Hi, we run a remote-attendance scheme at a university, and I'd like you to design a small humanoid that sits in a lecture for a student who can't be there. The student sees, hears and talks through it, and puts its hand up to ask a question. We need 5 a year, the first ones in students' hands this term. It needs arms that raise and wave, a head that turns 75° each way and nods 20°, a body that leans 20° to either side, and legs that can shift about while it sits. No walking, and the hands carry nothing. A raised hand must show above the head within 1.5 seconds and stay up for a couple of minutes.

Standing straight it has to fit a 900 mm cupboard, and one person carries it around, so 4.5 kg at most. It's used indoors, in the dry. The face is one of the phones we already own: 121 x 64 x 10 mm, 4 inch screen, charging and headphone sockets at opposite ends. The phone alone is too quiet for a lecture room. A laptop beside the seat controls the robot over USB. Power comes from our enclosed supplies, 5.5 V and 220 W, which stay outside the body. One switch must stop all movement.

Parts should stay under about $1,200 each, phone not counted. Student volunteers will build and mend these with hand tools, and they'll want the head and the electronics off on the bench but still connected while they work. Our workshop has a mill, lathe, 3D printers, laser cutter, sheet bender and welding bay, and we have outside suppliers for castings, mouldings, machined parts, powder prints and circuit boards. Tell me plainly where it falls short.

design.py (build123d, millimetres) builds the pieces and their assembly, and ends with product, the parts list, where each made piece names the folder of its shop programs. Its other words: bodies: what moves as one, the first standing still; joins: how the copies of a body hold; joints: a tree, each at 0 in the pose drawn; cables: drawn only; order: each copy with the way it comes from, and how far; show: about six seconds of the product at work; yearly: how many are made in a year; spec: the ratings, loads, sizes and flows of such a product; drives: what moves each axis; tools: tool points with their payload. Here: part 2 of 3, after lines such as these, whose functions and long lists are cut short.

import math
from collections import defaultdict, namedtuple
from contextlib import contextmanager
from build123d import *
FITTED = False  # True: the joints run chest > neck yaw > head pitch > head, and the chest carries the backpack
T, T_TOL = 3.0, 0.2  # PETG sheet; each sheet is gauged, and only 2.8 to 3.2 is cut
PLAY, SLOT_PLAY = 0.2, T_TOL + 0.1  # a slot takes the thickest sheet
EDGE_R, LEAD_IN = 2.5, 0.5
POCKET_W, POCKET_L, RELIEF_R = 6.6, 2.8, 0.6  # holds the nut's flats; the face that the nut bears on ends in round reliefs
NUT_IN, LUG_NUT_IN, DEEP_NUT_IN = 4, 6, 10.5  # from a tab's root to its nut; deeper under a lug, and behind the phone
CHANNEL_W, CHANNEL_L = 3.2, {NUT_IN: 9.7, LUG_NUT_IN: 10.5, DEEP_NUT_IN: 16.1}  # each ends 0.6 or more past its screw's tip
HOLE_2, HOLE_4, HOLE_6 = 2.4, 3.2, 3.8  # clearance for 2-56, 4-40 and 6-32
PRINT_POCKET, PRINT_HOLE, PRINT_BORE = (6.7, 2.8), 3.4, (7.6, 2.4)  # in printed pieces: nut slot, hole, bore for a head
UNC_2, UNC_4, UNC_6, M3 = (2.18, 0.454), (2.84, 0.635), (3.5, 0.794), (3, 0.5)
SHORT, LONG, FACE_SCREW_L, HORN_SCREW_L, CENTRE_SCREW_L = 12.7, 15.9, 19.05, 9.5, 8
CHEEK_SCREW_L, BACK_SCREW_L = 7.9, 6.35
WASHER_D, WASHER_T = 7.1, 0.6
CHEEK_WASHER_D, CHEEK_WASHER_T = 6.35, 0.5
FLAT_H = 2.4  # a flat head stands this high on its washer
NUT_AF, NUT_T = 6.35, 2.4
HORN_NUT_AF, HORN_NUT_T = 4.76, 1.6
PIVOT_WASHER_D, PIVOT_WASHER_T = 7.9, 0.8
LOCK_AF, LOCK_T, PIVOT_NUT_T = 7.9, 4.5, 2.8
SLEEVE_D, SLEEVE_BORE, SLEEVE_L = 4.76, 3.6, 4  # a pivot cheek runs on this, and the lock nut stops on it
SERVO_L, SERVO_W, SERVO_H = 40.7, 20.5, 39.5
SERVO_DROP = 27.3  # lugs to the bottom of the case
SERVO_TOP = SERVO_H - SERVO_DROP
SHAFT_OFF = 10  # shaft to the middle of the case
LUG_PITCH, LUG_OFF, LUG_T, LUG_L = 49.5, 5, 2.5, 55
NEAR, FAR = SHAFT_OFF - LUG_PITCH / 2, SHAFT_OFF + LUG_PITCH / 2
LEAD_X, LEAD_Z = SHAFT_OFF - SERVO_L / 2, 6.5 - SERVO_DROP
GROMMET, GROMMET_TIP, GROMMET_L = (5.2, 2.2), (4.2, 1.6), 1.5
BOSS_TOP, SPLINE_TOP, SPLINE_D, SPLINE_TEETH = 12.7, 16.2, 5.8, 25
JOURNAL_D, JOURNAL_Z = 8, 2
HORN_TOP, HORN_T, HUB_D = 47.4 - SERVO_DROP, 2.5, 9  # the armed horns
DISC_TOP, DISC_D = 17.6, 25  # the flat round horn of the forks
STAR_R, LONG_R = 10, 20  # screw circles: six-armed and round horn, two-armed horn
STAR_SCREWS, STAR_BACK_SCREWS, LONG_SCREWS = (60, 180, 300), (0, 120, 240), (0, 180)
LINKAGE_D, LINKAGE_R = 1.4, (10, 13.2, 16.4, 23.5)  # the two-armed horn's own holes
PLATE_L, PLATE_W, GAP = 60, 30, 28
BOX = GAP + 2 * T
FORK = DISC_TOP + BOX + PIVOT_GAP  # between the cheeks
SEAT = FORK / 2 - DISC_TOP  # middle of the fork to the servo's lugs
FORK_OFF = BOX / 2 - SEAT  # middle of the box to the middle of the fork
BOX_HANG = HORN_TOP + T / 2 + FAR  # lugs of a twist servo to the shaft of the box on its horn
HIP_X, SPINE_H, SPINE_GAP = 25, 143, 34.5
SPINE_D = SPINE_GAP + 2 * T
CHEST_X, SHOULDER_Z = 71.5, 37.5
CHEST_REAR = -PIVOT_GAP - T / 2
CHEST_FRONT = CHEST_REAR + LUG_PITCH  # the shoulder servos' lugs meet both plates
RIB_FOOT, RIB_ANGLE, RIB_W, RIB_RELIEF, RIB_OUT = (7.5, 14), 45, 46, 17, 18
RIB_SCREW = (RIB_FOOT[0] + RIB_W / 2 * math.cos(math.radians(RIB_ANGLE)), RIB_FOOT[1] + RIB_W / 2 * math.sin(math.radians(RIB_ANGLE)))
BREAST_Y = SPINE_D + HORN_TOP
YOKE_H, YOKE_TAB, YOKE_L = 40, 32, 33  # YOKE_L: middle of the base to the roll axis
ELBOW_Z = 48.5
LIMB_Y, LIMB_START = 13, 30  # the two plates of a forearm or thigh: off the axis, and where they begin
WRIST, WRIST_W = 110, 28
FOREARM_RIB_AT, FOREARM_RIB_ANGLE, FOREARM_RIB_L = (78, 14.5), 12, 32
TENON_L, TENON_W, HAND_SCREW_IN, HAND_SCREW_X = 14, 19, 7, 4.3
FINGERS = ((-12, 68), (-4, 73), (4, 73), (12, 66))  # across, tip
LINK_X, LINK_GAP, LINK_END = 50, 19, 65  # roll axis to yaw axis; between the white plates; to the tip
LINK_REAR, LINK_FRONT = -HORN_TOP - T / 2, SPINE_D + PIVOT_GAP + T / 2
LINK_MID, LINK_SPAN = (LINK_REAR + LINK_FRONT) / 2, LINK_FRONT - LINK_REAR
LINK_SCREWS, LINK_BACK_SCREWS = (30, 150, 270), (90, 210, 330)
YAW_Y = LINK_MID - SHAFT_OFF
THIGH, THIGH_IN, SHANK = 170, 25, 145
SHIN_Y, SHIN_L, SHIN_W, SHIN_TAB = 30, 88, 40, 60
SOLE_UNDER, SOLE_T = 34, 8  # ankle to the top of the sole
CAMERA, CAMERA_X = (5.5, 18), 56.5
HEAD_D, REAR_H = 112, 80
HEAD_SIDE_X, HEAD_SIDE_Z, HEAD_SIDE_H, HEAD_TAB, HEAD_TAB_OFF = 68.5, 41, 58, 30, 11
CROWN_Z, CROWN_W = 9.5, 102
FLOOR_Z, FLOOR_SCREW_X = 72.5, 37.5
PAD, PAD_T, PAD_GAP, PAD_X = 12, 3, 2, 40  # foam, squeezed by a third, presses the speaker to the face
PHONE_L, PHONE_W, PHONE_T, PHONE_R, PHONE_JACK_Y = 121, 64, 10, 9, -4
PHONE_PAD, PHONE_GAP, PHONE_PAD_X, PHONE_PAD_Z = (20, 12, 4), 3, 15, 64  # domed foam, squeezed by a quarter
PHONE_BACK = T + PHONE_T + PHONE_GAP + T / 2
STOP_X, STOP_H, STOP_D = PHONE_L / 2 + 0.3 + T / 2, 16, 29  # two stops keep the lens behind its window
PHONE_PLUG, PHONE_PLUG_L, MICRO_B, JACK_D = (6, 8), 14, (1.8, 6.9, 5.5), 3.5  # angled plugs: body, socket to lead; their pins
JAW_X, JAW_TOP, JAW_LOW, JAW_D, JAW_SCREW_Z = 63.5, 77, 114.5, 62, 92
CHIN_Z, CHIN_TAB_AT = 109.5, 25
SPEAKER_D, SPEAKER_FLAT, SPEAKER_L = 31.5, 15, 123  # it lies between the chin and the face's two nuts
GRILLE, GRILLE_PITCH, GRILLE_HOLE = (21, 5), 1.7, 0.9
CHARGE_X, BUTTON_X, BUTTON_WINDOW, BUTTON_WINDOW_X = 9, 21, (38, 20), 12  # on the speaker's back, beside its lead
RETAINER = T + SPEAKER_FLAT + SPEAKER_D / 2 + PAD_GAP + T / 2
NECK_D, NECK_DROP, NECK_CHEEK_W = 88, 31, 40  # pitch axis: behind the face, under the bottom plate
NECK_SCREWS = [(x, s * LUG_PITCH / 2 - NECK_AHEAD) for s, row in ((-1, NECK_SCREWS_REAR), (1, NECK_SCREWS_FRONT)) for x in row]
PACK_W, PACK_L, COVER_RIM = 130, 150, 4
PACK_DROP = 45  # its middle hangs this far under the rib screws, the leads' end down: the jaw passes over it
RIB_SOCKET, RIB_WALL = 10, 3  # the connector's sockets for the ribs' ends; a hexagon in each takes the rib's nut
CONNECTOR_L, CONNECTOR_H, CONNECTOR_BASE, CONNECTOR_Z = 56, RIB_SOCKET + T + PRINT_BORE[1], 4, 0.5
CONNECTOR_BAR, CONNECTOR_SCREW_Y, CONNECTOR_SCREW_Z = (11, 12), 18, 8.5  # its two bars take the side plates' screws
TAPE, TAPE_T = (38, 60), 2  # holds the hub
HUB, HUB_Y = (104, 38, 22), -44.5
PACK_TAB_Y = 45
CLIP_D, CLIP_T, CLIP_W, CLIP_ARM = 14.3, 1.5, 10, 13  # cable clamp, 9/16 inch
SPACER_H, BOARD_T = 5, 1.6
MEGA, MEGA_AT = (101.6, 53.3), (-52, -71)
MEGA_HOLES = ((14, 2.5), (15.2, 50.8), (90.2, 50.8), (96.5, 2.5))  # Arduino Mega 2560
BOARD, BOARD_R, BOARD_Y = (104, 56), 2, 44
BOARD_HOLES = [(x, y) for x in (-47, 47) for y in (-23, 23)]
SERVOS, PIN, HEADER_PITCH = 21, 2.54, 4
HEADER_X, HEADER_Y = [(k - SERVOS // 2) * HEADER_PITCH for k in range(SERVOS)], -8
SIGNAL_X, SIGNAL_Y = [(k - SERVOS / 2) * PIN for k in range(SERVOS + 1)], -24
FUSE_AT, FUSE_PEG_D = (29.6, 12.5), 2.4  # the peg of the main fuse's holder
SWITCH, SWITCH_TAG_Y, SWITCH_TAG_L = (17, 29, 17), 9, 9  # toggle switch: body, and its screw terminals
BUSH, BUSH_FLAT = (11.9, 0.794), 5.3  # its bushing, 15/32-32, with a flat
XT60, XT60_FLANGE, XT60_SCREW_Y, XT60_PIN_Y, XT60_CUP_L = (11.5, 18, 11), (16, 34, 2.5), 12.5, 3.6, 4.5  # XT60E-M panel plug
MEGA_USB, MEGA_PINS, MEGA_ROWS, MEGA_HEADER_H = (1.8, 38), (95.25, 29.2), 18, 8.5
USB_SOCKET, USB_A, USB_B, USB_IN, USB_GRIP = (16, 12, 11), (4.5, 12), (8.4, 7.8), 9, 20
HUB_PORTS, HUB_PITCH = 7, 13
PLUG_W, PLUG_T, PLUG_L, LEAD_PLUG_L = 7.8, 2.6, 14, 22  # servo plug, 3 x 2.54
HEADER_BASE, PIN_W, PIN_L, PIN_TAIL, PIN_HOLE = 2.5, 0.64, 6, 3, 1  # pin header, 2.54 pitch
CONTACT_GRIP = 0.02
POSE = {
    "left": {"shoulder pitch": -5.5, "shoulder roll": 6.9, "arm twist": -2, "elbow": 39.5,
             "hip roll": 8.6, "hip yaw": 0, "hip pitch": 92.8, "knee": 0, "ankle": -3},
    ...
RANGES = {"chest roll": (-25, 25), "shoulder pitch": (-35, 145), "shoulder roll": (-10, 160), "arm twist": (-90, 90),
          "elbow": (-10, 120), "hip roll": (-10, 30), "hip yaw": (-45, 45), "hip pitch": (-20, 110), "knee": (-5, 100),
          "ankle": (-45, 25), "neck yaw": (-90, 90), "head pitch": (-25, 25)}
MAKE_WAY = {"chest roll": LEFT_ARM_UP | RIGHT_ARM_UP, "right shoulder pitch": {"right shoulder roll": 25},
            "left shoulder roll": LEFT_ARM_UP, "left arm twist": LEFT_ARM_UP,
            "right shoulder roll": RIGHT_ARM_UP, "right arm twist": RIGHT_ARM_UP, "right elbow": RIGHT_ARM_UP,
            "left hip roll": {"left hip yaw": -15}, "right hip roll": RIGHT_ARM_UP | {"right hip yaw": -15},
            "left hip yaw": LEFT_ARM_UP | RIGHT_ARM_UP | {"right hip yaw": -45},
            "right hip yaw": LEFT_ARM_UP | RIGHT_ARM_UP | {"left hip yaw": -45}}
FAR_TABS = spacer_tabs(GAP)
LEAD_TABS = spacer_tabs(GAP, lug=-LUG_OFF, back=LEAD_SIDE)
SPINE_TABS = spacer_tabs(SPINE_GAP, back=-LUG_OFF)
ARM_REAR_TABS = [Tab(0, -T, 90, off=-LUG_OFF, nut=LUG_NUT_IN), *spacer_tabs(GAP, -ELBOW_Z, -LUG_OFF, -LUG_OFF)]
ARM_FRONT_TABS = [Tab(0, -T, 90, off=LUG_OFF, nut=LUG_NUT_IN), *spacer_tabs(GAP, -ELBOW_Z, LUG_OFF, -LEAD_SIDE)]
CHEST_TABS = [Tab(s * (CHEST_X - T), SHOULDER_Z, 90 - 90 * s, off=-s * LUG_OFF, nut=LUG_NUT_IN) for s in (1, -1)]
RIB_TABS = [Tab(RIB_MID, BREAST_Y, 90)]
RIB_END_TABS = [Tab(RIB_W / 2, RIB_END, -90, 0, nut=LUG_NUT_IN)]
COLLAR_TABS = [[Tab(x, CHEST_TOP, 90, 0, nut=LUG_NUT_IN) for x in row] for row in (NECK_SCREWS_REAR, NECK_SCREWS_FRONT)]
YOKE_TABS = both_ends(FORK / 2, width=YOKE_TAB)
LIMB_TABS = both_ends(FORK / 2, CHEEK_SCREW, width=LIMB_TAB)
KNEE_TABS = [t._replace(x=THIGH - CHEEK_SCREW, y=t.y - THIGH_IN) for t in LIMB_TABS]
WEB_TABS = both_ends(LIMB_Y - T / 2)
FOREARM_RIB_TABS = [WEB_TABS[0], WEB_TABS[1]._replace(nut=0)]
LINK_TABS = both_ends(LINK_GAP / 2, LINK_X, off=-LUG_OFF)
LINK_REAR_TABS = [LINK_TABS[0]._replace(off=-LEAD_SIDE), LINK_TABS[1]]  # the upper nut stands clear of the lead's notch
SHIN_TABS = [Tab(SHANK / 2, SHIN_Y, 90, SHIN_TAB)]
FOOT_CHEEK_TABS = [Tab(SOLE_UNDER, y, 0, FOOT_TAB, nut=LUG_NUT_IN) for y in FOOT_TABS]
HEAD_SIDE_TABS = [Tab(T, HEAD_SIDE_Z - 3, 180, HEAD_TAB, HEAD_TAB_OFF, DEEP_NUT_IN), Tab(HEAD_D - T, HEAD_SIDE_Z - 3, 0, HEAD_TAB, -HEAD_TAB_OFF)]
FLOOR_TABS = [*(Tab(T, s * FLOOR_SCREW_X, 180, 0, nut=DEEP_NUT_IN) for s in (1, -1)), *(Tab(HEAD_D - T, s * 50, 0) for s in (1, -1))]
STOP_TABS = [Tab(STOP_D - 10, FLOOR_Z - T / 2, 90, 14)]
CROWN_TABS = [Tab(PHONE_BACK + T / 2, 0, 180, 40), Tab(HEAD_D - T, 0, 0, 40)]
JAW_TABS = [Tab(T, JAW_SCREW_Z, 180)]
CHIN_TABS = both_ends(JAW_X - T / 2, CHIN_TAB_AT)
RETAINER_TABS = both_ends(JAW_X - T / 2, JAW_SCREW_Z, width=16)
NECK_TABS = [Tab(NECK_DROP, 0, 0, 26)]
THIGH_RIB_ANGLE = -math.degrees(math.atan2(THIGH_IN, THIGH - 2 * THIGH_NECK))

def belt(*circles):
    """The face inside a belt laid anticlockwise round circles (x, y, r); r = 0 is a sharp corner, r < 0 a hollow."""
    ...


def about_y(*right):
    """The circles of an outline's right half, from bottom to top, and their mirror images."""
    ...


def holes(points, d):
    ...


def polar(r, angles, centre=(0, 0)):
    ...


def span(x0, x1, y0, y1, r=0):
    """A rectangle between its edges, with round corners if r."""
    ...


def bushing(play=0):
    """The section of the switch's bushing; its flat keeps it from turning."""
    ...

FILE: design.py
def make_pack_connector():
    """Its two sockets slip over the chest's ribs and are screwed to their T-slots; the backpack straddles it and is screwed to its bars."""
    x = RIB_SCREW[0]
    ribs = Location((x, 0), -RIB_ANGLE), Location((-x, 0), RIB_ANGLE)
    sites = [(s, t * CONNECTOR_SCREW_Y) for s in (1, -1) for t in (1, -1)]
    top = Plane.XY.offset(CONNECTOR_H)
    with BuildPart() as connector:
        with BuildSketch(top):
            Rectangle(PACK_W, CONNECTOR_L)
        extrude(amount=-CONNECTOR_BASE)
        with BuildSketch(top):
            with GridLocations(PACK_W - CONNECTOR_BAR[0], 0, 2, 1):
                Rectangle(CONNECTOR_BAR[0], CONNECTOR_L)
        extrude(amount=-CONNECTOR_BAR[1])
        with BuildSketch():
            with Locations(*ribs):
                RectangleRounded(RIB_W + 2 * RIB_WALL, T + 2 * RIB_WALL, 2)
                Circle(PRINT_POCKET[0] / 2 + RIB_WALL)
        extrude(amount=CONNECTOR_H)
        with BuildSketch():
            with Locations(*ribs):
                Rectangle(RIB_W + 2 * PLAY, T + 2 * PLAY)
                RegularPolygon(PRINT_POCKET[0] / 2, 6, major_radius=False, rotation=90)
        extrude(amount=RIB_SOCKET, mode=Mode.SUBTRACT)
        chamfer([e for face in connector.faces().group_by(Axis.Z)[0] for e in face.inner_wires()[0].edges()], LEAD_IN)
        with Locations((x, 0, CONNECTOR_H), (-x, 0, CONNECTOR_H)):
            CounterBoreHole(PRINT_HOLE / 2, PRINT_BORE[0] / 2, PRINT_BORE[1])
        with BuildSketch(top):  # room for two nuts of the backpack's back plate
            with Locations(*[(s * (PACK_W / 2 - NUT_IN - NUT_T / 2), PACK_DROP - PACK_TAB_Y) for s in (1, -1)]):
                Rectangle(POCKET_L + 1, POCKET_W + 1)
        extrude(amount=-T, mode=Mode.SUBTRACT)
        with BuildSketch():  # nut slots, open toward the chest
            with Locations(*[(s * (PACK_W / 2 - NUT_IN - PRINT_POCKET[1] / 2), y) for s, y in sites]):
                Rectangle(*PRINT_POCKET, rotation=90)
        extrude(amount=CONNECTOR_SCREW_Z + 3.8, mode=Mode.SUBTRACT)
        with Locations(*[(s * (PACK_W - CHANNEL_L[NUT_IN]) / 2, y, CONNECTOR_SCREW_Z) for s, y in sites]):
            Cylinder(PRINT_HOLE / 2, CHANNEL_L[NUT_IN], rotation=(0, 90, 0), mode=Mode.SUBTRACT)
    return connector.part


def make_servo_board():
    with BuildPart() as board:
        with BuildSketch():
            RectangleRounded(*BOARD, BOARD_R)
            holes(BOARD_HOLES, HOLE_4)
            holes([FUSE_AT], FUSE_PEG_D)
            holes([(x, HEADER_Y + d) for x in HEADER_X for d in (-PIN, 0, PIN)] + [(x, SIGNAL_Y) for x in SIGNAL_X], PIN_HOLE)
        extrude(amount=BOARD_T)
    return board.part


# ================================================================ bought parts
UP, DOWN = (Align.CENTER, Align.CENTER, Align.MIN), (Align.CENTER, Align.CENTER, Align.MAX)


def spline(d):
    """The 25-tooth output spline of a standard servo."""
    Polygon(*[polar(d / 2 - 0.3 * (k % 2), [k * 180 / SPLINE_TEETH])[0] for k in range(2 * SPLINE_TEETH)], align=None)


def make_servo_case():
    end = SHAFT_OFF + SERVO_L / 2
    with BuildPart() as case:
        with BuildSketch(Plane.XY.offset(-SERVO_DROP)):
            with Locations((SHAFT_OFF, 0)):
                RectangleRounded(SERVO_L, SERVO_W, 1.2)
        extrude(amount=SERVO_H)
        chamfer(case.faces().sort_by(Axis.Z)[-1].edges(), 0.8)
        with BuildSketch(Plane.XZ):  # the gear cover steps down at the motor's end
            Polygon((end - 5, SERVO_TOP), (end - 3.5, SERVO_TOP - 1.7), (end - 1, SERVO_TOP - 1.7), (end, SERVO_TOP - 2.7), (end, SERVO_TOP), align=None)
        extrude(amount=SERVO_W, both=True, mode=Mode.SUBTRACT)
        for out, size in ((0, GROMMET), (GROMMET_L, GROMMET_TIP)):  # the lead's rubber grommet
            with BuildSketch(Plane.YZ.offset(LEAD_X - out)):
                with Locations((0, LEAD_Z)):
                    Rectangle(*size)
        loft()
        for z in (5 - SERVO_DROP, -2):  # seams of the three shells
            with BuildSketch(Plane.XY.offset(z)):
                with Locations((SHAFT_OFF, 0)):
                    Rectangle(SERVO_L, SERVO_W)
                    RectangleRounded(SERVO_L - 0.5, SERVO_W - 0.5, 1, mode=Mode.SUBTRACT)
            extrude(amount=0.3, mode=Mode.SUBTRACT)
        with BuildSketch():  # lugs
            with Locations((SHAFT_OFF, 0)):
                RectangleRounded(LUG_L, 19, 1.5)
                with GridLocations(LUG_PITCH, 2 * LUG_OFF, 2, 2):
                    Circle(2.1, mode=Mode.SUBTRACT)
                with GridLocations(LUG_L, 2 * LUG_OFF, 2, 2):
                    Rectangle(4, 2.4, mode=Mode.SUBTRACT)
        extrude(amount=LUG_T)
        with BuildSketch(Plane.XZ):  # their ribs
            with Locations((SHAFT_OFF, LUG_T)):
                Trapezoid(LUG_L - 2, 1.8, 17, align=(Align.CENTER, Align.MIN))
        extrude(amount=0.7, both=True)
        with Locations((0, 0, SERVO_TOP)):
            Cone(7.5, 6.8, BOSS_TOP - SERVO_TOP, align=UP)
        with Locations((17, 0, SERVO_TOP)):  # recess of the label
            Box(14, 15, 0.2, align=DOWN, mode=Mode.SUBTRACT)
        with BuildSketch(Plane.XY.offset(-SERVO_DROP)):  # the bottom cover's corners are cut back, and it has a gate mark
            with Locations((SHAFT_OFF, 0)):
                Circle(0.6)
                with GridLocations(SERVO_L, SERVO_W, 2, 2):
                    RectangleRounded(9, 9, 2)
        extrude(amount=1.2, mode=Mode.SUBTRACT)
        with Locations((SHAFT_OFF, 0, -SERVO_DROP)):  # the four case screws
            with GridLocations(SERVO_L - 5, SERVO_W - 5, 2, 2):
                Cone(1.1, 1.6, 1.2, align=UP)
        with Locations((0, 0, JOURNAL_Z)):
            Cylinder(JOURNAL_D / 2 + 0.03, BOSS_TOP, align=UP, mode=Mode.SUBTRACT)
    return case.part


def make_servo_output():
    with BuildPart() as output:
        with Locations((0, 0, JOURNAL_Z + 0.05)):
            Cylinder(JOURNAL_D / 2, BOSS_TOP - JOURNAL_Z - 0.05, align=UP)
        with BuildSketch(Plane.XY.offset(BOSS_TOP)):
            spline(SPLINE_D)
        extrude(amount=SPLINE_TOP - BOSS_TOP)
        with Locations((0, 0, SPLINE_TOP)):
            Hole(M3[0] / 2, 8)
    return output.part


def make_horn(top, disc, arms, reach, screws, linkage=()):
    with BuildPart() as horn:
        with BuildSketch(Plane.XY.offset(top)):
            Circle(disc / 2)
            if arms:
                with PolarLocations(0, arms):
                    add(belt((0, 0, 4.2), (reach - 2.3, 0, 2.3)))
            holes(screws, HOLE_2)
            for r in linkage:
                holes(polar(r, LONG_SCREWS), LINKAGE_D)
        extrude(amount=-HORN_T)
        with Locations((0, 0, top)):
            Cylinder(HUB_D / 2, top - BOSS_TOP - 0.3, align=DOWN)
            Hole(HOLE_4 / 2)
        with Locations((0, 0, DISC_TOP)):  # the centre screw sits at one height in all horns
            Cylinder(3, T, align=UP, mode=Mode.SUBTRACT)
        with BuildSketch(Plane.XY.offset(SPLINE_TOP)):
            spline(SPLINE_D + 0.02)
        extrude(amount=BOSS_TOP - SPLINE_TOP, mode=Mode.SUBTRACT)
    return horn.part


def make_round_horn():
    return make_horn(DISC_TOP, DISC_D, 0, 0, polar(STAR_R, STAR_SCREWS))


def make_star_horn():
    return make_horn(HORN_TOP, 13, 6, 15, polar(STAR_R, STAR_SCREWS + STAR_BACK_SCREWS))


def make_long_horn():
    return make_horn(HORN_TOP, 10.5, 2, 26, polar(LONG_R, LONG_SCREWS), LINKAGE_R)


def make_screw(thread, length, head_d, head_h, key, washer=0, dome=True, washer_d=WASHER_D):
    """The origin is the face that bears on the work. key: the hexagon's size, or 0 for a cross recess."""
    r = thread[0] / 2
    with BuildPart() as screw:
        with BuildSketch(Plane.XZ):
            with BuildLine():
                under = [(washer_d / 2, 0), (washer_d / 2, washer)] if washer else []
                rim = (head_d / 2, washer + head_h * (0.35 if dome else 0.9))
                top = (head_d * (0.25 if dome else 0.44), washer + head_h)
                Polyline(top, (0, top[1]), (0, washer - length), (r - 0.3, washer - length), (r, washer - length + 0.3), (r, 0),
                         *under, (head_d / 2, washer), rim)
                if dome:
                    RadiusArc(rim, top, -head_d / 2)
                else:
                    Line(rim, top)
            make_face()
        revolve(axis=Axis.Z)
        with BuildSketch(Plane.XY.offset(washer + head_h)):
            if key:
                RegularPolygon(key / 2, 6, major_radius=False)
            else:
                Rectangle(head_d / 2, 0.6)
                Rectangle(0.6, head_d / 2)
        extrude(amount=-0.65 * head_h, mode=Mode.SUBTRACT)
    return screw.part


def make_plate_screw():
    return make_screw(UNC_4, SHORT, 5.4, 1.5, 1.6, WASHER_T)


def make_long_screw():
    return make_screw(UNC_4, LONG, 5.4, 1.5, 1.6, WASHER_T)


def make_face_screw():
    return make_screw(UNC_4, FACE_SCREW_L, 5.4, 1.5, 1.6, WASHER_T)


def make_cap_screw():
    return make_screw(UNC_4, SHORT, 4.7, 2.8, 2.4, WASHER_T, dome=False)


def make_flat_screw(length=LONG):
    """A flat socket head, whose cone sits in the bore of a plain washer."""
    with BuildPart() as screw:
        with BuildSketch(Plane.XZ):
            r = UNC_4[0] / 2
            Polygon((0, FLAT_H - length), (r, FLAT_H - length), (r, 0), (WASHER_D / 2, 0), (WASHER_D / 2, WASHER_T),
                    (HOLE_4 / 2, WASHER_T), (3.1, FLAT_H - 0.2), (3.1, FLAT_H), (0, FLAT_H), align=None)
        revolve(axis=Axis.Z)
        with BuildSketch(Plane.XY.offset(FLAT_H)):
            RegularPolygon(0.8, 6, major_radius=False)
        extrude(amount=-1.4, mode=Mode.SUBTRACT)
    return screw.part


def make_short_flat_screw():
    return make_flat_screw(SHORT)


def make_board_screw():
    return make_screw(UNC_4, SHORT, 4.7, 2.8, 2.4, dome=False)


def make_horn_screw():
    return make_screw(UNC_2, HORN_SCREW_L, 4.2, 1.6, 0)


def make_short_horn_screw():
    return make_screw(UNC_2, BACK_SCREW_L, 4.2, 1.6, 0)


def make_cheek_screw():
    return make_screw(UNC_2, CHEEK_SCREW_L, 4.2, 1.6, 0, CHEEK_WASHER_T, washer_d=CHEEK_WASHER_D)


def make_centre_screw():
    return make_screw(M3, CENTRE_SCREW_L, 5.6, 2.4, 0)


def make_pivot_screw():
    """Its low head stays 1.9 off the bottom of the servo."""
    return make_screw(UNC_6, LONG, 5.7, 1.8, 1.6, dome=False)


def make_nut(thread=UNC_4, flats=NUT_AF, height=NUT_T, collar=0):
    with BuildPart() as nut:
        with BuildSketch():
            RegularPolygon(flats / 2, 6, major_radius=False)
        extrude(amount=height - collar)
        if collar:
            with Locations((0, 0, height - collar)):
                Cone(flats / 2 - 0.2, flats / 2 - 0.7, collar, align=UP)
            with Locations((0, 0, height)):  # the nylon ring lies under the rolled rim
                Hole(flats / 2 - 1.3, 0.4)
        Hole(thread[0] / 2)
    return nut.part


def make_pivot_nut():
    return make_nut(UNC_6, LOCK_AF, PIVOT_NUT_T)


def make_horn_nut():
    return make_nut(UNC_2, HORN_NUT_AF, HORN_NUT_T)


def make_lock_nut():
    return make_nut(UNC_6, LOCK_AF, LOCK_T, 1.5)


def make_pivot_washer(d=PIVOT_WASHER_D, bore=4, height=PIVOT_WASHER_T):
    with BuildPart() as washer:
        Cylinder(d / 2, height, align=UP)
        Hole(bore / 2)
    return washer.part


def make_pivot_sleeve():
    return make_pivot_washer(SLEEVE_D, SLEEVE_BORE, SLEEVE_L)


def make_board_spacer():
    return make_pivot_washer(6, HOLE_4, SPACER_H)


def make_speaker():
    """A pill along X, with its flat grille toward +Y."""
    with BuildPart() as speaker:
        with BuildSketch():
            SlotOverall(SPEAKER_L, SPEAKER_D)
            split(bisect_by=Plane.XZ)
        revolve(axis=Axis.X)
        split(bisect_by=Plane.XZ.offset(-SPEAKER_FLAT))
        with BuildSketch(Plane.XZ.offset(-SPEAKER_FLAT)):
            with GridLocations(GRILLE_PITCH, GRILLE_PITCH, *GRILLE):
                Rectangle(GRILLE_HOLE, GRILLE_HOLE, rotation=45)
        extrude(amount=0.6, mode=Mode.SUBTRACT)
        with Locations(Plane.XZ.offset(SPEAKER_D / 2 + 0.8)):  # power button and charging socket
            with Locations((BUTTON_X, 0)):
                Cylinder(3.5, 2, align=DOWN)
            with Locations((CHARGE_X, 0)):
                Box(*MICRO_B[:2], MICRO_B[2] + 1, align=DOWN, mode=Mode.SUBTRACT)
    return speaker.part


def make_phone():
    """Its screen lies on z = 0; the camera and the headphone socket are at +X, the USB socket at -X."""
    with BuildPart() as phone:
        with BuildSketch():
            RectangleRounded(PHONE_L, PHONE_W, PHONE_R)
        extrude(amount=PHONE_T)
        fillet(phone.faces().sort_by(Axis.Z)[-1].edges(), 1.5)
        with BuildSketch():  # screen and lens
            Rectangle(87, 50)
            with Locations((CAMERA_X, 5)):
                Circle(1.5)
        extrude(amount=0.2, mode=Mode.SUBTRACT)
        with BuildSketch(Plane.YZ.offset(PHONE_L / 2)):
            with Locations((PHONE_JACK_Y, PHONE_T / 2)):
                Circle((JACK_D - CONTACT_GRIP) / 2)
        extrude(amount=-PLUG_L - 1, mode=Mode.SUBTRACT)
        with BuildSketch(Plane.YZ.offset(-PHONE_L / 2)):
            with Locations((0, PHONE_T / 2)):
                Rectangle(MICRO_B[1] - CONTACT_GRIP, MICRO_B[0] - CONTACT_GRIP)
        extrude(amount=MICRO_B[2] + 1, mode=Mode.SUBTRACT)
    return phone.part


def make_audio_plug(usb=False):
    """An angled plug that fits between the phone and the head's side. Its pin points to -Z, and its lead leaves toward +Y."""
    with BuildPart() as plug:
        with BuildSketch():
            span(-PHONE_PLUG[1] / 2, PHONE_PLUG[1] / 2, -5, PHONE_PLUG_L, 2)
        extrude(amount=PHONE_PLUG[0])
        if usb:
            Box(*MICRO_B, align=DOWN)
        else:
            Cylinder(JACK_D / 2, PLUG_L, align=DOWN)
        chamfer(plug.faces().sort_by(Axis.Z)[0].edges(), LEAD_IN)
    return plug.part


def make_phone_plug():
    return make_audio_plug(usb=True)


def make_foam_pad():
    with BuildPart() as pad:
        Box(PAD, PAD, PAD_T, align=UP)
    return pad.part


def make_phone_pad():
    """A length of D-shaped foam strip; the phone rides up its flank."""
    length, width, height = PHONE_PAD
    with BuildPart() as pad:
        with BuildSketch(Plane.YZ):
            with BuildLine():
                ThreePointArc((-width / 2, 0), (0, height), (width / 2, 0))
                Line((width / 2, 0), (-width / 2, 0))
            make_face()
        extrude(amount=length / 2, both=True)
    return pad.part


def make_cable_clamp():
    """A P-shaped clip; its screw goes through the doubled tail at the origin."""
    with BuildPart() as clamp:
        with BuildSketch(Plane.XZ):
            span(-CLIP_W / 2, CLIP_ARM, 0, 2 * CLIP_T)
            with Locations((CLIP_ARM, CLIP_T + CLIP_D / 2)):
                Circle(CLIP_D / 2 + CLIP_T)
                Circle(CLIP_D / 2, mode=Mode.SUBTRACT)
        extrude(amount=CLIP_W / 2, both=True)
        Hole(HOLE_4 / 2)
    return clamp.part


def make_usb_a_plug(shell=USB_A, grip=(8, 15)):
    with BuildPart() as plug:
        Box(*shell, USB_IN, align=DOWN)
        with BuildSketch():
            RectangleRounded(*grip, 2)
        extrude(amount=USB_GRIP)
    return plug.part


def make_usb_b_plug():
    return make_usb_a_plug(USB_B, (12, 10.5))


def make_hub():
    with BuildPart() as hub:
        with BuildSketch():
            RectangleRounded(*HUB[:2], 5)
        extrude(amount=HUB[2])
        with Locations((0, -HUB[1] / 2, HUB[2] / 2)):
            with GridLocations(HUB_PITCH, 0, HUB_PORTS, 1):
                Box(USB_A[0] - CONTACT_GRIP, 2 * USB_IN + 1, USB_A[1] - CONTACT_GRIP, mode=Mode.SUBTRACT)
        with Locations((-HUB[0] / 2, -6, HUB[2] / 2)):
            Box(14, 7, 3.2, mode=Mode.SUBTRACT)  # mini USB, to the host
        with Locations((-HUB[0] / 2, 8, HUB[2] / 2)):
            Cylinder(1.9, 18, rotation=(0, 90, 0), mode=Mode.SUBTRACT)  # 3.5 mm supply socket
    return hub.part


def make_controller():
    with BuildPart() as mega:
        with BuildSketch():
            Rectangle(*MEGA, align=Align.MIN)
            holes(MEGA_HOLES, HOLE_4)
        extrude(amount=BOARD_T)
        # USB-B socket, barrel socket, processor, and the header strips: x, y, length, width, height
        for x, y, *size in ((*MEGA_USB, *USB_SOCKET), (3, 7.6, 14, 9, 11), (56, 27, 14, 14, 1.2), (52.5, 50.8, 66, PIN, MEGA_HEADER_H),
                            (58.5, 2.5, 63, PIN, MEGA_HEADER_H), (*MEGA_PINS, 2 * PIN, MEGA_ROWS * PIN, MEGA_HEADER_H)):
            with Locations((x, y, BOARD_T)):
                Box(*size, align=UP)
        with Locations((*MEGA_PINS, BOARD_T + MEGA_HEADER_H)):  # from +Y: a row of 5 V, D22 to D53, a row of ground
            with GridLocations(PIN, PIN, 2, MEGA_ROWS):
                Box(PIN_W - CONTACT_GRIP, PIN_W - CONTACT_GRIP, PIN_L + 1, align=DOWN, mode=Mode.SUBTRACT)
        with Locations((MEGA_USB[0] - USB_SOCKET[0] / 2, MEGA_USB[1], BOARD_T + USB_SOCKET[2] / 2)):
            Box(2 * USB_IN + 1, USB_B[0] - CONTACT_GRIP, USB_B[1] - CONTACT_GRIP, mode=Mode.SUBTRACT)
    return mega.part


def make_lead_plug():
    """A servo's plug, in the socket of its extension lead."""
    with BuildPart() as plug:
        Box(PLUG_W, PLUG_T, PLUG_L, align=UP)
        with Locations((0, 0, LEAD_PLUG_L)):
            Box(PLUG_W + 1.4, PLUG_T + 1.2, PLUG_L, align=DOWN)
        with Locations((0, PLUG_T / 2, 4)):
            with GridLocations(PIN, 0, 3, 1):
                Box(1.4, 0.8, 3, mode=Mode.SUBTRACT)  # windows of the contacts' latches
    return plug.part


def make_servo_header(pins=3):
    with BuildPart() as header:
        Box(pins * PIN, PIN, HEADER_BASE, align=UP)
        with Locations((0, 0, -PIN_TAIL)):
            with GridLocations(PIN, 0, pins, 1):
                Box(PIN_W, PIN_W, PIN_TAIL + HEADER_BASE + PIN_L, align=UP)
    return header.part


def make_signal_header():
    return make_servo_header(SERVOS + 1)


def make_header_plug(pins=3):
    """The bevel marks pin 1. A servo's +5 V is its middle pin, so a plug turned round does no harm."""
    with BuildPart() as plug:
        Box(pins * PIN + PLAY, PLUG_T, PLUG_L, align=UP)
        chamfer(plug.edges().filter_by(Axis.Z).sort_by(Axis.X)[0], 0.6)
        with GridLocations(PIN, 0, pins, 1):
            Box(PIN_W - CONTACT_GRIP, PIN_W - CONTACT_GRIP, PIN_L + 1, align=UP, mode=Mode.SUBTRACT)
    return plug.part


def make_signal_plug():
    return make_header_plug(SERVOS + 1)


def make_controller_plug():
    with BuildPart() as plug:
        Box(2 * PIN, MEGA_ROWS * PIN, PLUG_L, align=UP)
        with GridLocations(PIN, PIN, 2, MEGA_ROWS):
            Box(PIN_W, PIN_W, PIN_L, align=DOWN)
    return plug.part


def make_tape():
    with BuildPart() as tape:
        Box(*TAPE, TAPE_T, align=UP)
    return tape.part


def make_switch():
    """The origin is the face that bears on the inside of the panel."""
    with BuildPart() as switch:
        Box(*SWITCH, align=DOWN)
        with BuildSketch():
            add(bushing())
        extrude(amount=10)
        with Locations(Location((0, 0, 8), (11, 0, 0))):
            Cone(1.6, 2.5, 16, align=UP)
        with Locations((0, SWITCH_TAG_Y, -SWITCH[2]), (0, -SWITCH_TAG_Y, -SWITCH[2])):
            Box(7, 4, SWITCH_TAG_L, align=DOWN)  # terminals, with their screws and ring lugs
    return switch.part


def make_switch_nut():
    return make_nut(BUSH, 14.3, 2.4)


def make_socket():
    """The origin is the face that bears on the outside of the panel; the bevelled side of its mouth keys the supply's plug."""
    with BuildPart() as socket:
        with BuildSketch():
            RectangleRounded(*XT60_FLANGE[:2], 5)
            holes([(0, s * XT60_SCREW_Y) for s in (1, -1)], HOLE_4)
        extrude(amount=XT60_FLANGE[2])
        with BuildSketch():
            RectangleRounded(*XT60[:2], 1.5)
        extrude(amount=-XT60[2])
        with BuildSketch(Plane.XY.offset(XT60_FLANGE[2])):
            Polygon(*[c[:2] for c in about_y((3.5, -7.2, 0), (3.5, 4.7, 0), (1.5, 7.2, 0))], align=None)
            holes([(0, s * XT60_PIN_Y) for s in (1, -1)], 3.5)
        extrude(amount=-8, mode=Mode.SUBTRACT)
        with Locations(*[(0, s * XT60_PIN_Y, -XT60[2]) for s in (1, -1)]):
            Cylinder(2.3, XT60_CUP_L, align=DOWN)
    return socket.part


# ================================================================ placing
class Frame:
    """An origin and three axes. The left limbs use mirrored frames, so one description builds both sides."""

    def __init__(self, o=(0, 0, 0), x=(1, 0, 0), y=(0, 1, 0), z=(0, 0, 1)):
        self.o, self.x, self.y, self.z = Vector(o), Vector(x), Vector(y), Vector(z)

    def way(self, name):
        return -getattr(self, name[1]) if name[0] == "-" else getattr(self, name)

    def at(self, x=0, y=0, z=0):
        return self.o + self.x * x + self.y * y + self.z * z

    def to(self, x=0, y=0, z=0, axes="x y z"):
        """The frame at that point, with the named axes as its X, Y and Z."""
        return Frame(self.at(x, y, z), *map(self.way, axes.split()))

    def spin(self, name):
        """The world axis about which a right-handed turn is one about the named axis here."""
        return self.way(name) * self.x.cross(self.y).dot(self.z)

    def turn(self, name, angle):
        return Frame(self.o, *(v.rotate(Axis((0, 0, 0), self.spin(name)), angle) for v in (self.x, self.y, self.z)))

    def solid(self):
        return Location(Plane(self.o, x_dir=self.x, z_dir=self.z))

    def sheet(self):
        """The place of a plate whose middle plane this is."""
        up = self.x.cross(self.y)
        return Location(Plane(self.o - up * T / 2, x_dir=self.x, z_dir=up))


PLACES, BODIES = defaultdict(list), defaultdict(list, torso=[])
JOINTS, DRIVES, JOINS, ORDER, TOOLS = [], [], [], [], []
FRAMES = {}  # of each body, and of the servo of each joint
steps = [ORDER]
TRAVEL = 40


def xyz(v):
    return [round(c, 4) for c in v]


def copy(piece, body, place):
    PLACES[piece].append(place)
    BODIES[body].append(name := f"{piece}-{len(PLACES[piece])}")
    return name


def step(names, way=None, travel=TRAVEL):
    """The next step of the order: it comes from way, or along a list of moves."""
    how = {"path": [xyz(v) for v in way]} if isinstance(way, list) else {"from": xyz(way), "travel": travel} if way else {}
    steps[-1].append({"put": names, **(how if steps[-1] else {})})
    return names[0]


def put(piece, body, frame, way=None, travel=TRAVEL):
    return step([copy(piece, body, frame.solid())], way or frame.z, travel)


def plate(piece, body, frame, way=None, travel=TRAVEL):
    return step([copy(piece, body, frame.sheet())], way or frame.z, travel)


@contextmanager
def aside(name, way=None, travel=TRAVEL):
    """What is put inside this is built as a group, and then comes from way."""
    steps.append([])
    yield
    ORDER.append({"group": name, "steps": steps.pop()})
    step(["@" + name], way, travel)


def t_slot(frame, t):
    """The frame at the root of a tab's T-slot, Z along its screw."""
    return frame.to(t.x, t.y).turn("z", t.angle).to(0, t.off, 0, "z y x")


def nuts(body, frame, sites):
    """A nut into each T-slot of the plate at frame, from its +Z side."""
    for t in sites:
        put("Nut", body, t_slot(frame, t).to(z=-t.nut - NUT_T), frame.z, 20)


def screws(body, frame, sites, screw="Plate screw", over=0):
    """A screw through the plate on each tab, and through whatever lies over it."""
    for t in sites:
        put(screw, body, t_slot(frame, t).to(z=T + over), travel=LONG + 2)


def fasten(body, frame, sites, screw="Plate screw", over=0):
    nuts(body, frame, sites)
    screws(body, frame, sites, screw, over)


def hinge(side, axis, on, moves, frame, about):
    """Lists a driven joint, and gives the frame of the link that it moves."""
    name, angle = f"{side} {axis}".strip(), POSE[side][axis]
    JOINTS.append({"name": name, "type": "hinge", "on": on, "moves": moves, "at": xyz(frame.o), "axis": xyz(frame.spin(about)),
                   "range": [round(end - angle, 1) for end in RANGES[axis]], **({"after": MAKE_WAY[name]} if name in MAKE_WAY else {})})
    FRAMES[moves] = frame.turn(about, angle)
    return name, FRAMES[moves]


def servo(joint, seat, horn, case_on, output_on):
    """The servo of a joint; horn is its frame turned as the output's link stands."""
    pair = [copy("Servo case", case_on, seat.solid()), copy("Servo output", output_on, horn.solid())]
    step(pair, seat.z)
    FRAMES[joint + " servo"] = seat, case_on
    moving = next(j["moves"] for j in JOINTS if j["name"] == joint)
    # 12.2 kg cm at stall, and 0.16 s for 60 degrees without load, on 4.8 V; no rated torque is published: half of stall
    DRIVES.append({"joint": joint, "by": pair[::-1] if case_on == moving else pair, "rated": 0.6, "peak": 1.2, "speed": 375, "brake": False})


HORNS = {"Round horn": (DISC_TOP, "Cheek screw", polar(STAR_R, STAR_SCREWS)),
         "Star horn": (HORN_TOP, "Horn screw", polar(STAR_R, STAR_SCREWS))}


def screw_to_horn(piece, body, horn, frame, kind="Round horn", back=()):
    top, screw, points = HORNS[kind]
    plate(piece, body, frame, horn.z)
    put(kind, body, horn, -horn.z)
    for x, y in points:
        put(screw, body, horn.to(x, y, top + T), travel=12)
        put("Horn nut", body, horn.to(x, y, top - HORN_T, "x y -z"), travel=8)
    for x, y in polar(STAR_R, back):
        put("Short horn screw", body, horn.to(x, y, top - HORN_T, "x y -z"), travel=12)


def centre_screw(body, horn):
    put("Centre screw", body, horn.to(z=DISC_TOP), travel=16)


def horn_plate(piece, body, horn, frame, kind="Round horn", back=()):
    """A plate is screwed to its horn, both go on the spline, and the centre screw goes in through the plate."""
    with aside(f"{piece} {len(PLACES[piece]) + 1} with horn", horn.z, 12):
        screw_to_horn(piece, body, horn, frame, kind, back)
    centre_screw(body, horn)


def pivot_screw(body, face):
    """The pivot screw, clamped to its plate by a plain nut; face lies on the plate's outside, Z outward."""
    put("Pivot screw", body, face.to(z=-T, axes="x y -z"))
    put("Pivot nut", body, face)

@contextmanager
def pivot(body, face):
    """A sleeve, the cheek that is put inside this, a washer and the lock nut, which stops on the sleeve.
    The servo is still out, so a straight key holds the screw from the inside."""
    put("Pivot sleeve", body, face.to(z=PIVOT_NUT_T), travel=12)
    yield
    put("Pivot washer", body, face.to(z=PIVOT_NUT_T + SLEEVE_L), travel=10)
    put("Lock nut", body, face.to(z=PIVOT_NUT_T + SLEEVE_L + PIVOT_WASHER_T), travel=10)


def back_of(seat):
    return seat.to(z=-BOX, axes="x y -z")


def spacers(seat):
    """Frames of the spacers at a servo's long end and at its lead's end, Z outward."""
    return seat.to(FAR, 0, -BOX / 2, "z y x"), seat.to(NEAR, 0, -BOX / 2, "z y -x")


def box_back(body, seat, walls):
    """The pivot plate. walls: frame and tabs of each spacer."""
    with aside(f"{body} pivot plate", -seat.z):
        plate("Pivot plate", body, seat.to(z=T / 2 - BOX))
        pivot_screw(body, back_of(seat))
    for frame, sites in walls:
        screws(body, frame, sites[1:])


def pivot_cheek(body, seat, cheek):
    """cheek: its piece, body and frame. It covers the box's near screw."""
    with pivot(body, back_of(seat)):
        plate(*cheek)


def box_front(body, seat, walls, joint, horn, output_on):
    """The servo goes through its window while the slot behind the notch is empty; the two then shut the box."""
    with aside(f"{joint} servo", seat.z):
        plate("Window plate", body, seat.to(z=-T / 2))
        servo(joint, seat, horn, body, output_on)
    for frame, sites in walls:
        screws(body, frame, sites[:1], "Long screw", LUG_T)


def box_walls(seat):
    return list(zip(spacers(seat), (FAR_TABS, LEAD_TABS)))


def hanging_box(body, seat, cheek=None, far_screw="Plate screw"):
    """An open servo box whose pointed plate sits on the two-armed horn of the servo before it, and covers that horn's centre screw."""
    (far, near), twist = spacers(seat), twist_horn(seat)
    put("Long horn", body, twist, travel=12)
    centre_screw(body, twist)
    plate("Pointed plate", body, far, twist.z)
    for x, y in polar(LONG_R, LONG_SCREWS):
        put("Horn nut", body, twist.to(x, y, HORN_TOP - HORN_T, "x y -z"), twist.y, 20)
        put("Horn screw", body, twist.to(x, y, HORN_TOP + T), travel=12)
    nuts(body, far.to(axes="x y -z"), FAR_TABS)
    with aside(f"{body} back", -seat.z, 10):
        plate("Lead spacer", body, near)
        nuts(body, near, LEAD_TABS)
        box_back(body, seat, [(near, LEAD_TABS)])
        if cheek:
            pivot_cheek(body, seat, cheek)
    screws(body, far, FAR_TABS[1:], far_screw)


def twist_horn(seat):
    return seat.to(BOX_HANG, 0, -BOX / 2, "y z -x")


def two_servo_frame(body, upper, twist, bend, cheek):
    """An upper arm or the neck: a twist servo at Z = 0 and a servo across it. twist, bend: joint, horn and the output's body."""
    rear, front = upper.to(0, -FAR, 0, "x z -y"), upper.to(0, -NEAR, 0, "x z y")
    top, seat = upper.to(axes="-y x z"), upper.to(BOX / 2, 0, -ELBOW_Z, "-y -z x")
    plate("Window plate", body, top.to(z=-T / 2))
    servo(twist[0], top, twist[1], body, twist[2])
    plate("Arm rear", body, rear, -upper.z)
    plate("Arm front", body, front, -upper.z)
    for frame, sites in ((rear, ARM_REAR_TABS), (front, ARM_FRONT_TABS)):
        nuts(body, frame, sites)
        screws(body, frame, sites[:1], "Long screw", LUG_T)
    walls = [(rear, ARM_REAR_TABS[1:]), (front, ARM_FRONT_TABS[1:])]
    box_back(body, seat, walls)
    pivot_cheek(body, seat, cheek)
    box_front(body, seat, walls, *bend)


def fork(limb, axes):
    """For a fork whose middle is the origin of limb: its horn, and the middle planes of its horn cheek and pivot cheek."""
    middle = limb.to(axes=axes)
    return middle.to(z=SEAT), middle.to(z=(FORK + T) / 2), middle.to(z=-(FORK + T) / 2, axes="x y -z")


def limb_plates(limb):
    """Back and front plate of a forearm or thigh, Z outward."""
    return limb.to(0, -LIMB_Y, 0, "-z x -y"), limb.to(0, LIMB_Y, 0, "-z x y")


def webbed(body, limb, pieces, rib, ribs, sites):
    """Two plates with ribs between them; ribs: (along, across, angle) of each."""
    back, front = limb_plates(limb)
    webs = [limb.to(y, 0, -x, "-z x y").turn("z", angle).to(axes="x z y" if y > 0 else "x z -y") for x, y, angle in ribs]
    plate(pieces[0], body, back)
    for web in webs:
        plate(rib, body, web, front.z)
    plate(pieces[1], body, front)
    for web in webs:
        fasten(body, web, sites)


# ================================================================ the robot, in the order of its assembly
def build_torso(torso, chest, links):
    rear, front = torso.to(0, T / 2, 0, "x z -y"), torso.to(0, SPINE_D - T / 2, 0, "x z y")
    seat = torso.to(0, SPINE_D, SPINE_H, "-z x y")
    low, high = seat.to(FAR, 0, -SPINE_D / 2, "z y x"), seat.to(NEAR, 0, -SPINE_D / 2, "z y -x")
    supports = [torso.to(0, SPINE_D / 2, z, "x y z" if z > 0 else "x y -z") for z in (FAR, NEAR)]
    screw_x = HIP_X - LUG_OFF

    def support_screws(s, screw, over):
        for frame in supports:
            for x in (screw_x, -screw_x):
                site = frame.to(x, s * SPINE_GAP / 2, 0, "z x y" if s > 0 else "z x -y")
                put("Nut", "torso", site.to(z=-NUT_IN - NUT_T), frame.z, 10)
                put(screw, "torso", site.to(z=T + over), travel=LONG + 2)

    chest_pivot = torso.to(0, 0, SPINE_H, "x z -y")
    plate("Spine rear", "torso", rear)
    pivot_screw("torso", chest_pivot)
    plate("Spine spacer", "torso", low, torso.y)
    plate("Spine lead spacer", "torso", high, torso.y)
    fasten("torso", low, SPINE_TABS[1:], "Short flat screw")
    fasten("torso", high, SPINE_TABS[1:])
    with pivot("torso", chest_pivot), aside("chest rear", -torso.y, 80):
        plate("Chest rear", "chest", chest_plates(chest)[0])
        for rib in chest_ribs(chest):
            plate("Chest rib", "chest", rib, chest.y)
    for side, (joint, link) in links.items():
        servo(joint, torso.to(SIDES[side] * HIP_X, 0, 0, "z x -y"), hip_horn(link), "torso", f"{side} hip link")
    for frame in supports:
        put("Torso support", "torso", frame)
    support_screws(-1, "Flat screw", LUG_T)
    with aside("spine front", torso.y, 80):
        plate("Spine front", "torso", front)
        for side, (_, link) in links.items():
            face = torso.to(SIDES[side] * HIP_X, SPINE_D, 0, "x z y")
            pivot_screw("torso", face)
            with pivot("torso", face):
                plate("Link front", f"{side} hip link", link_plates(link)[1])
        servo("chest roll", seat, chest.to(0, SPINE_D, 0, "z x y"), "torso", "chest")
    support_screws(1, "Plate screw", 0)
    for frame in (low, high):
        fasten("torso", frame, SPINE_TABS[:1], "Long screw", LUG_T)


def hip_horn(link):
    return link.to(axes="x z -y").turn("z", LINK_BACK_SCREWS[0])


def link_plates(link):
    return link.to(0, LINK_REAR, 0, "x z -y"), link.to(0, LINK_FRONT, 0, "x z y")


def chest_plates(chest):
    return chest.to(0, CHEST_REAR, 0, "x z -y"), chest.to(0, CHEST_FRONT, 0, "x z y")


def chest_ribs(chest):
    return [chest.to(s * RIB_FOOT[0], 0, RIB_FOOT[1], "x y z" if s > 0 else "-x y z").turn("y", -RIB_ANGLE) for s in (1, -1)]


def build_chest(chest, yokes):
    (rear, front), ribs = chest_plates(chest), chest_ribs(chest)
    plate("Chest front", "chest", front)
    horn_plate("Breast plate", "chest", chest.to(0, SPINE_D, 0, "z x y"), chest.to(0, BREAST_Y + T / 2, 0, "x z y"), "Star horn")
    for rib in ribs:
        fasten("chest", rib, RIB_TABS)
    for (side, (joint, yoke)), site in zip(yokes.items(), CHEST_TABS[::-1]):
        seat = shoulder(chest, side).to(axes="y z x")
        with aside(f"{joint} servo", seat.z):
            plate("Chest side", "chest", seat.to(z=-T / 2))
            servo(joint, seat, yoke.to(axes="z y x"), "chest", f"{side} yoke")
        for frame in (rear, front):
            fasten("chest", frame, [site], "Long screw", LUG_T)
    if FITTED:  # the nuts leave the neck plate and the backpack's connector for their T-slots
        for frame, sites in zip((rear, front.to(axes="x y -z"), *ribs), (*COLLAR_TABS, RIB_END_TABS, RIB_END_TABS)):
            nuts("chest", frame, sites)


def shoulder(chest, side):
    return chest.to(axes=MIRROR[side]).to(CHEST_X, CHEST_REAR - NEAR, SHOULDER_Z)


def build_arm(side, yoke):
    y_body, s_body, u_body, f_body = (f"{side} {link}" for link in ("yoke", "shoulder", "upper arm", "forearm"))
    base = yoke.to(HORN_TOP + T / 2, 0, 0, "z y x")
    roll_at = yoke.to(HORN_TOP + T / 2 + YOKE_L)
    roll, box = hinge(side, "shoulder roll", y_body, s_body, roll_at.to(y=-FORK_OFF), "-y")
    twist, upper = hinge(side, "arm twist", s_body, u_body, box.to(z=-BOX_HANG), "z")
    elbow, forearm = hinge(side, "elbow", u_body, f_body, upper.to(FORK_OFF, 0, -ELBOW_Z), "x")
    roll_seat = box.to(0, BOX / 2, 0, "-z x y" if side == "right" else "-z -x y")
    roll_horn, yoke_front, yoke_rear = fork(roll_at, "-x z y")
    elbow_horn, outer, inner = fork(forearm, "-z y x")
    wrist = forearm.to(0, 0, -WRIST, "y x -z")

    horn_plate("Yoke base", y_body, yoke.to(axes="z y x"), base, "Star horn")
    nuts(y_body, base, YOKE_TABS)
    with aside(f"{side} arm", yoke.x, 90):
        two_servo_frame(u_body, upper, (twist, twist_horn(roll_seat), s_body), (elbow, elbow_horn, f_body), ("Limb cheek", f_body, inner))
        with aside(f"{side} forearm", [forearm.x * 5, forearm.z * -50]):
            x, y = FOREARM_RIB_AT
            webbed(f_body, forearm, ("Forearm back", "Forearm front"), "Forearm rib", [(x, s * y, -s * FOREARM_RIB_ANGLE) for s in (1, -1)],
                   FOREARM_RIB_TABS[:1])
            sites = [wrist.to(LIMB_Y - T / 2, s * HAND_SCREW_X, -HAND_SCREW_IN, "z y x") for s in (1, -1)]
            with aside(f"{side} hand", wrist.z):
                hand = put(f"{side.title()} hand", f_body, wrist)
                for site in sites:
                    put("Nut", f_body, site.to(z=-NUT_IN - NUT_T), -wrist.z, 14)
            for site in sites:
                put("Plate screw", f_body, site.to(z=T))
        horn_plate("Limb horn cheek", f_body, elbow_horn, outer)
        for frame in limb_plates(forearm):
            fasten(f_body, frame, LIMB_TABS, "Cap screw")
        hanging_box(s_body, roll_seat, far_screw="Cap screw")
    pivot_cheek(s_body, roll_seat, ("Yoke cheek", y_body, yoke_rear))
    box_front(s_body, roll_seat, box_walls(roll_seat), roll, roll_horn, y_body)
    horn_plate("Yoke horn cheek", y_body, roll_horn, yoke_front)
    screws(y_body, base, YOKE_TABS, "Cap screw")
    TOOLS.append({"on": hand, "at": xyz(wrist.at(z=FINGERS[2][1])), "payload_kg": 0})  # the hands only gesture


def build_leg(side, link):
    l_body, h_body, t_body, s_body, f_body = (f"{side} {part}" for part in ("hip link", "hip", "thigh", "shank", "foot"))
    yaw_seat = link.to(LINK_X, YAW_Y, -LINK_GAP / 2 - T, "y x -z")
    yaw, hip = hinge(side, "hip yaw", l_body, h_body, link.to(LINK_X, YAW_Y, -LINK_GAP / 2 - T - BOX_HANG), "z")
    pitch, thigh = hinge(side, "hip pitch", h_body, t_body, hip.to(FORK_OFF), "x")
    knee_at = thigh.to(-THIGH_IN, 0, -THIGH)
    knee, shank = hinge(side, "knee", t_body, s_body, knee_at.to(-FORK_OFF), "-x")
    ankle, foot = hinge(side, "ankle", s_body, f_body, shank.to(FORK_OFF, 0, -SHANK), "x")
    pitch_seat = hip.to(BOX / 2, 0, 0, "z y x")
    knee_seat, ankle_seat = (shank.to(BOX / 2, 0, z, axes) for z, axes in ((0, "y z x"), (-SHANK, "y z x")))
    hip_horn_at, hip_outer, hip_inner = fork(thigh, "-z y x")
    knee_horn, knee_outer, knee_inner = fork(knee_at, "z y x")
    ankle_horn, foot_outer, foot_inner = fork(foot, "-z y x")

    rear, front = link_plates(link)
    horn_plate("Link rear", l_body, hip_horn(link), rear, "Star horn", STAR_BACK_SCREWS)
    with aside(f"{side} hip yaw", -link.z):
        plate("Link bottom", l_body, yaw_seat.to(SHAFT_OFF, 0, -T / 2))
        servo(yaw, yaw_seat, twist_horn(pitch_seat), l_body, h_body)
        for x, y in ((NEAR, -LUG_OFF), (FAR, LUG_OFF)):
            put("Plate screw", l_body, yaw_seat.to(x, y, LUG_T))
            put("Nut", l_body, yaw_seat.to(x, y, -T, "y x -z"))
    plate("Link top", l_body, link.to(LINK_X, LINK_MID, (LINK_GAP + T) / 2, "y x z"))
    for frame, sites in ((rear, LINK_REAR_TABS), (front, LINK_TABS)):
        fasten(l_body, frame, sites)
    hanging_box(h_body, pitch_seat, ("Limb cheek", t_body, hip_inner))
    box_front(h_body, pitch_seat, box_walls(pitch_seat), pitch, hip_horn_at, t_body)

    with aside(f"{side} leg", thigh.x, 60):
        sides = shank.to((GAP + T) / 2, 0, 0, "-z y x"), shank.to(-(GAP + T) / 2, 0, 0, "-z y -x")
        plate("Shank inner", s_body, sides[1])
        for seat, cheek in ((knee_seat, ("Limb cheek", t_body, knee_inner)), (ankle_seat, ("Foot cheek", f_body, foot_inner))):
            pivot_screw(s_body, back_of(seat))
            for piece, (frame, sites) in zip(("Spacer", "Lead spacer"), box_walls(seat)):
                plate(piece, s_body, frame, seat.z)
                fasten(s_body, frame, sites[1:])
            pivot_cheek(s_body, seat, cheek)
        with aside(f"{side} shank outer", sides[0].z):
            plate("Shank outer", s_body, sides[0])
            servo(knee, knee_seat, knee_horn, s_body, t_body)
            servo(ankle, ankle_seat, ankle_horn, s_body, f_body)
        for seat in (knee_seat, ankle_seat):
            for frame, sites in box_walls(seat):
                fasten(s_body, frame, sites[:1], "Long screw", LUG_T)
        plate("Shin plate", s_body, shank.to(0, SHIN_Y + T / 2, -SHANK / 2, "-z x y"))
        for frame in sides:
            fasten(s_body, frame, SHIN_TABS)

        horn_plate("Foot horn cheek", f_body, ankle_horn, foot_outer)
        put("Foot", f_body, foot.to(0, 0, -SOLE_UNDER - SOLE_T, "y x z"), -foot.z)
        for frame in (foot_outer, foot_inner):
            fasten(f_body, frame, FOOT_CHEEK_TABS, "Long screw", SOLE_T - PRINT_BORE[1] - T)

        with aside(f"{side} thigh", [thigh.x * 4, thigh.z * 50]):
            webbed(t_body, thigh, ("Thigh plate", "Thigh plate"), "Thigh rib", [(THIGH / 2, -THIGH_IN / 2, THIGH_RIB_ANGLE)], WEB_TABS)
        horn_plate("Limb horn cheek", t_body, knee_horn, knee_outer)
        for frame in limb_plates(thigh):
            fasten(t_body, frame, KNEE_TABS, "Cap screw")
            nuts(t_body, frame, LIMB_TABS)
    horn_plate("Limb horn cheek", t_body, hip_horn_at, hip_outer)
    for frame in limb_plates(thigh):
        screws(t_body, frame, LIMB_TABS, "Cap screw")


def build_head(head):
    """head: X across, Y back from the face, Z down from the crown."""
    body, axis = RIDES["head"], head.to(0, NECK_D, FLOOR_Z + T / 2 + NECK_DROP)
    collar = axis.to(z=ELBOW_Z, axes="x -y z")
    if FITTED:
        base, yaw, pitch = "chest", hinge("", "neck yaw", "chest", "neck", axis, "-z")[0], hinge("", "head pitch", "neck", body, axis, "x")[0]
    else:  # the head lies on its crown, so the same two servos move the neck and its plate
        base, pitch = "neck plate", hinge("", "head pitch", body, "neck", axis, "-x")[0]
        yaw = hinge("", "neck yaw", "neck", base, collar.to(axes="x -y z"), "z")[0]
    FRAMES["head"] = head
    horn, driven, free = fork(axis.to(FORK_OFF), "-z y x")
    floor, crown = head.to(z=FLOOR_Z, axes="y x -z"), head.to(z=CROWN_Z, axes="y x -z")
    phone_back = head.to(y=PHONE_BACK, axes="x z y")
    sides = [head.to(s * HEAD_SIDE_X, axes="y z x" if s > 0 else "y z -x") for s in (1, -1)]
    jaws = [head.to(s * JAW_X, axes="y z x" if s > 0 else "y z -x") for s in (1, -1)]
    chin, retainer = head.to(z=CHIN_Z, axes="y x z"), head.to(y=RETAINER, axes="z x y")

    with aside("head", -head.z if FITTED else head.z):
        bottom = plate("Head bottom", body, floor)
        with aside("neck", head.z):
            two_servo_frame("neck", collar, (yaw, collar, base), (pitch, horn, body), ("Neck cheek", body, free))
            horn_plate("Neck horn cheek", body, horn, driven)
            with aside("neck plate", collar.z, 12):
                screw_to_horn("Neck plate", base, collar, collar.to(z=HORN_TOP + T / 2), "Star horn")
                for x, y in NECK_SCREWS:
                    put("Plate screw", base, collar.to(x, y, HORN_TOP, "x y -z"), travel=LONG)
                    if not FITTED:
                        put("Nut", base, collar.to(x, y, HORN_TOP + T), travel=12)
            centre_screw(base, collar)
        for frame in (driven, free):
            fasten(body, frame, NECK_TABS)
        for frame in (head.to(s * STOP_X, axes="y z x" if s > 0 else "y z -x") for s in (1, -1)):
            plate("Phone stop", body, frame, -head.z)
            fasten(body, frame, STOP_TABS)
        with aside("phone back", -head.z):
            back = plate("Phone back", body, phone_back)
            for s in (1, -1):
                JOINS.append([put("Phone pad", body, head.to(s * PHONE_PAD_X, PHONE_BACK - T / 2, PHONE_PAD_Z, "x z -y")), back, "glue"])
        plate("Head top", body, crown, head.y)
        fasten(body, crown, CROWN_TABS[:1])
        plate("Head rear", body, head.to(y=HEAD_D - T / 2, axes="x z y"))
        fasten(body, crown, CROWN_TABS[1:])
        fasten(body, floor, FLOOR_TABS[2:])
        for frame in sides:
            plate("Head side", body, frame, [head.y * -4, frame.z * TRAVEL])
            fasten(body, frame, HEAD_SIDE_TABS[1:])
        with aside("face", -head.y, 70):
            plate("Face plate", body, head.to(y=T / 2, axes="x z -y"))
            with aside("jaw", head.y):
                plate("Jaw side", body, jaws[0])
                plate("Chin plate", body, chin, -head.x)
                back = plate("Speaker retainer", body, retainer, -head.x)
                plate("Jaw side", body, jaws[1])
                fasten(body, chin, CHIN_TABS)
                fasten(body, retainer, RETAINER_TABS)
                for s in (1, -1):
                    JOINS.append([put("Foam pad", body, head.to(s * PAD_X, RETAINER - T / 2, JAW_SCREW_Z, "x z -y")), back, "glue"])
                put("Speaker", body, head.to(0, T + SPEAKER_FLAT, JAW_SCREW_Z, "x -y -z"), -head.y)
            for frame in jaws:
                fasten(body, frame, JAW_TABS)
        fasten(body, floor, FLOOR_TABS[:2], "Black screw")
        for frame in sides:
            fasten(body, frame, HEAD_SIDE_TABS[:1], "Face screw")
    with aside("phone", -head.z if FITTED else head.z, 80):  # it takes its two plugs before it slides in
        phone = put("Phone", body, PHONE)
        for piece, frame in PHONE_PLUGS.items():
            JOINS.append([put(piece, body, frame, travel=20), phone, "press"])
    if FITTED:
        JOINS.append([phone, bottom, "rests"])
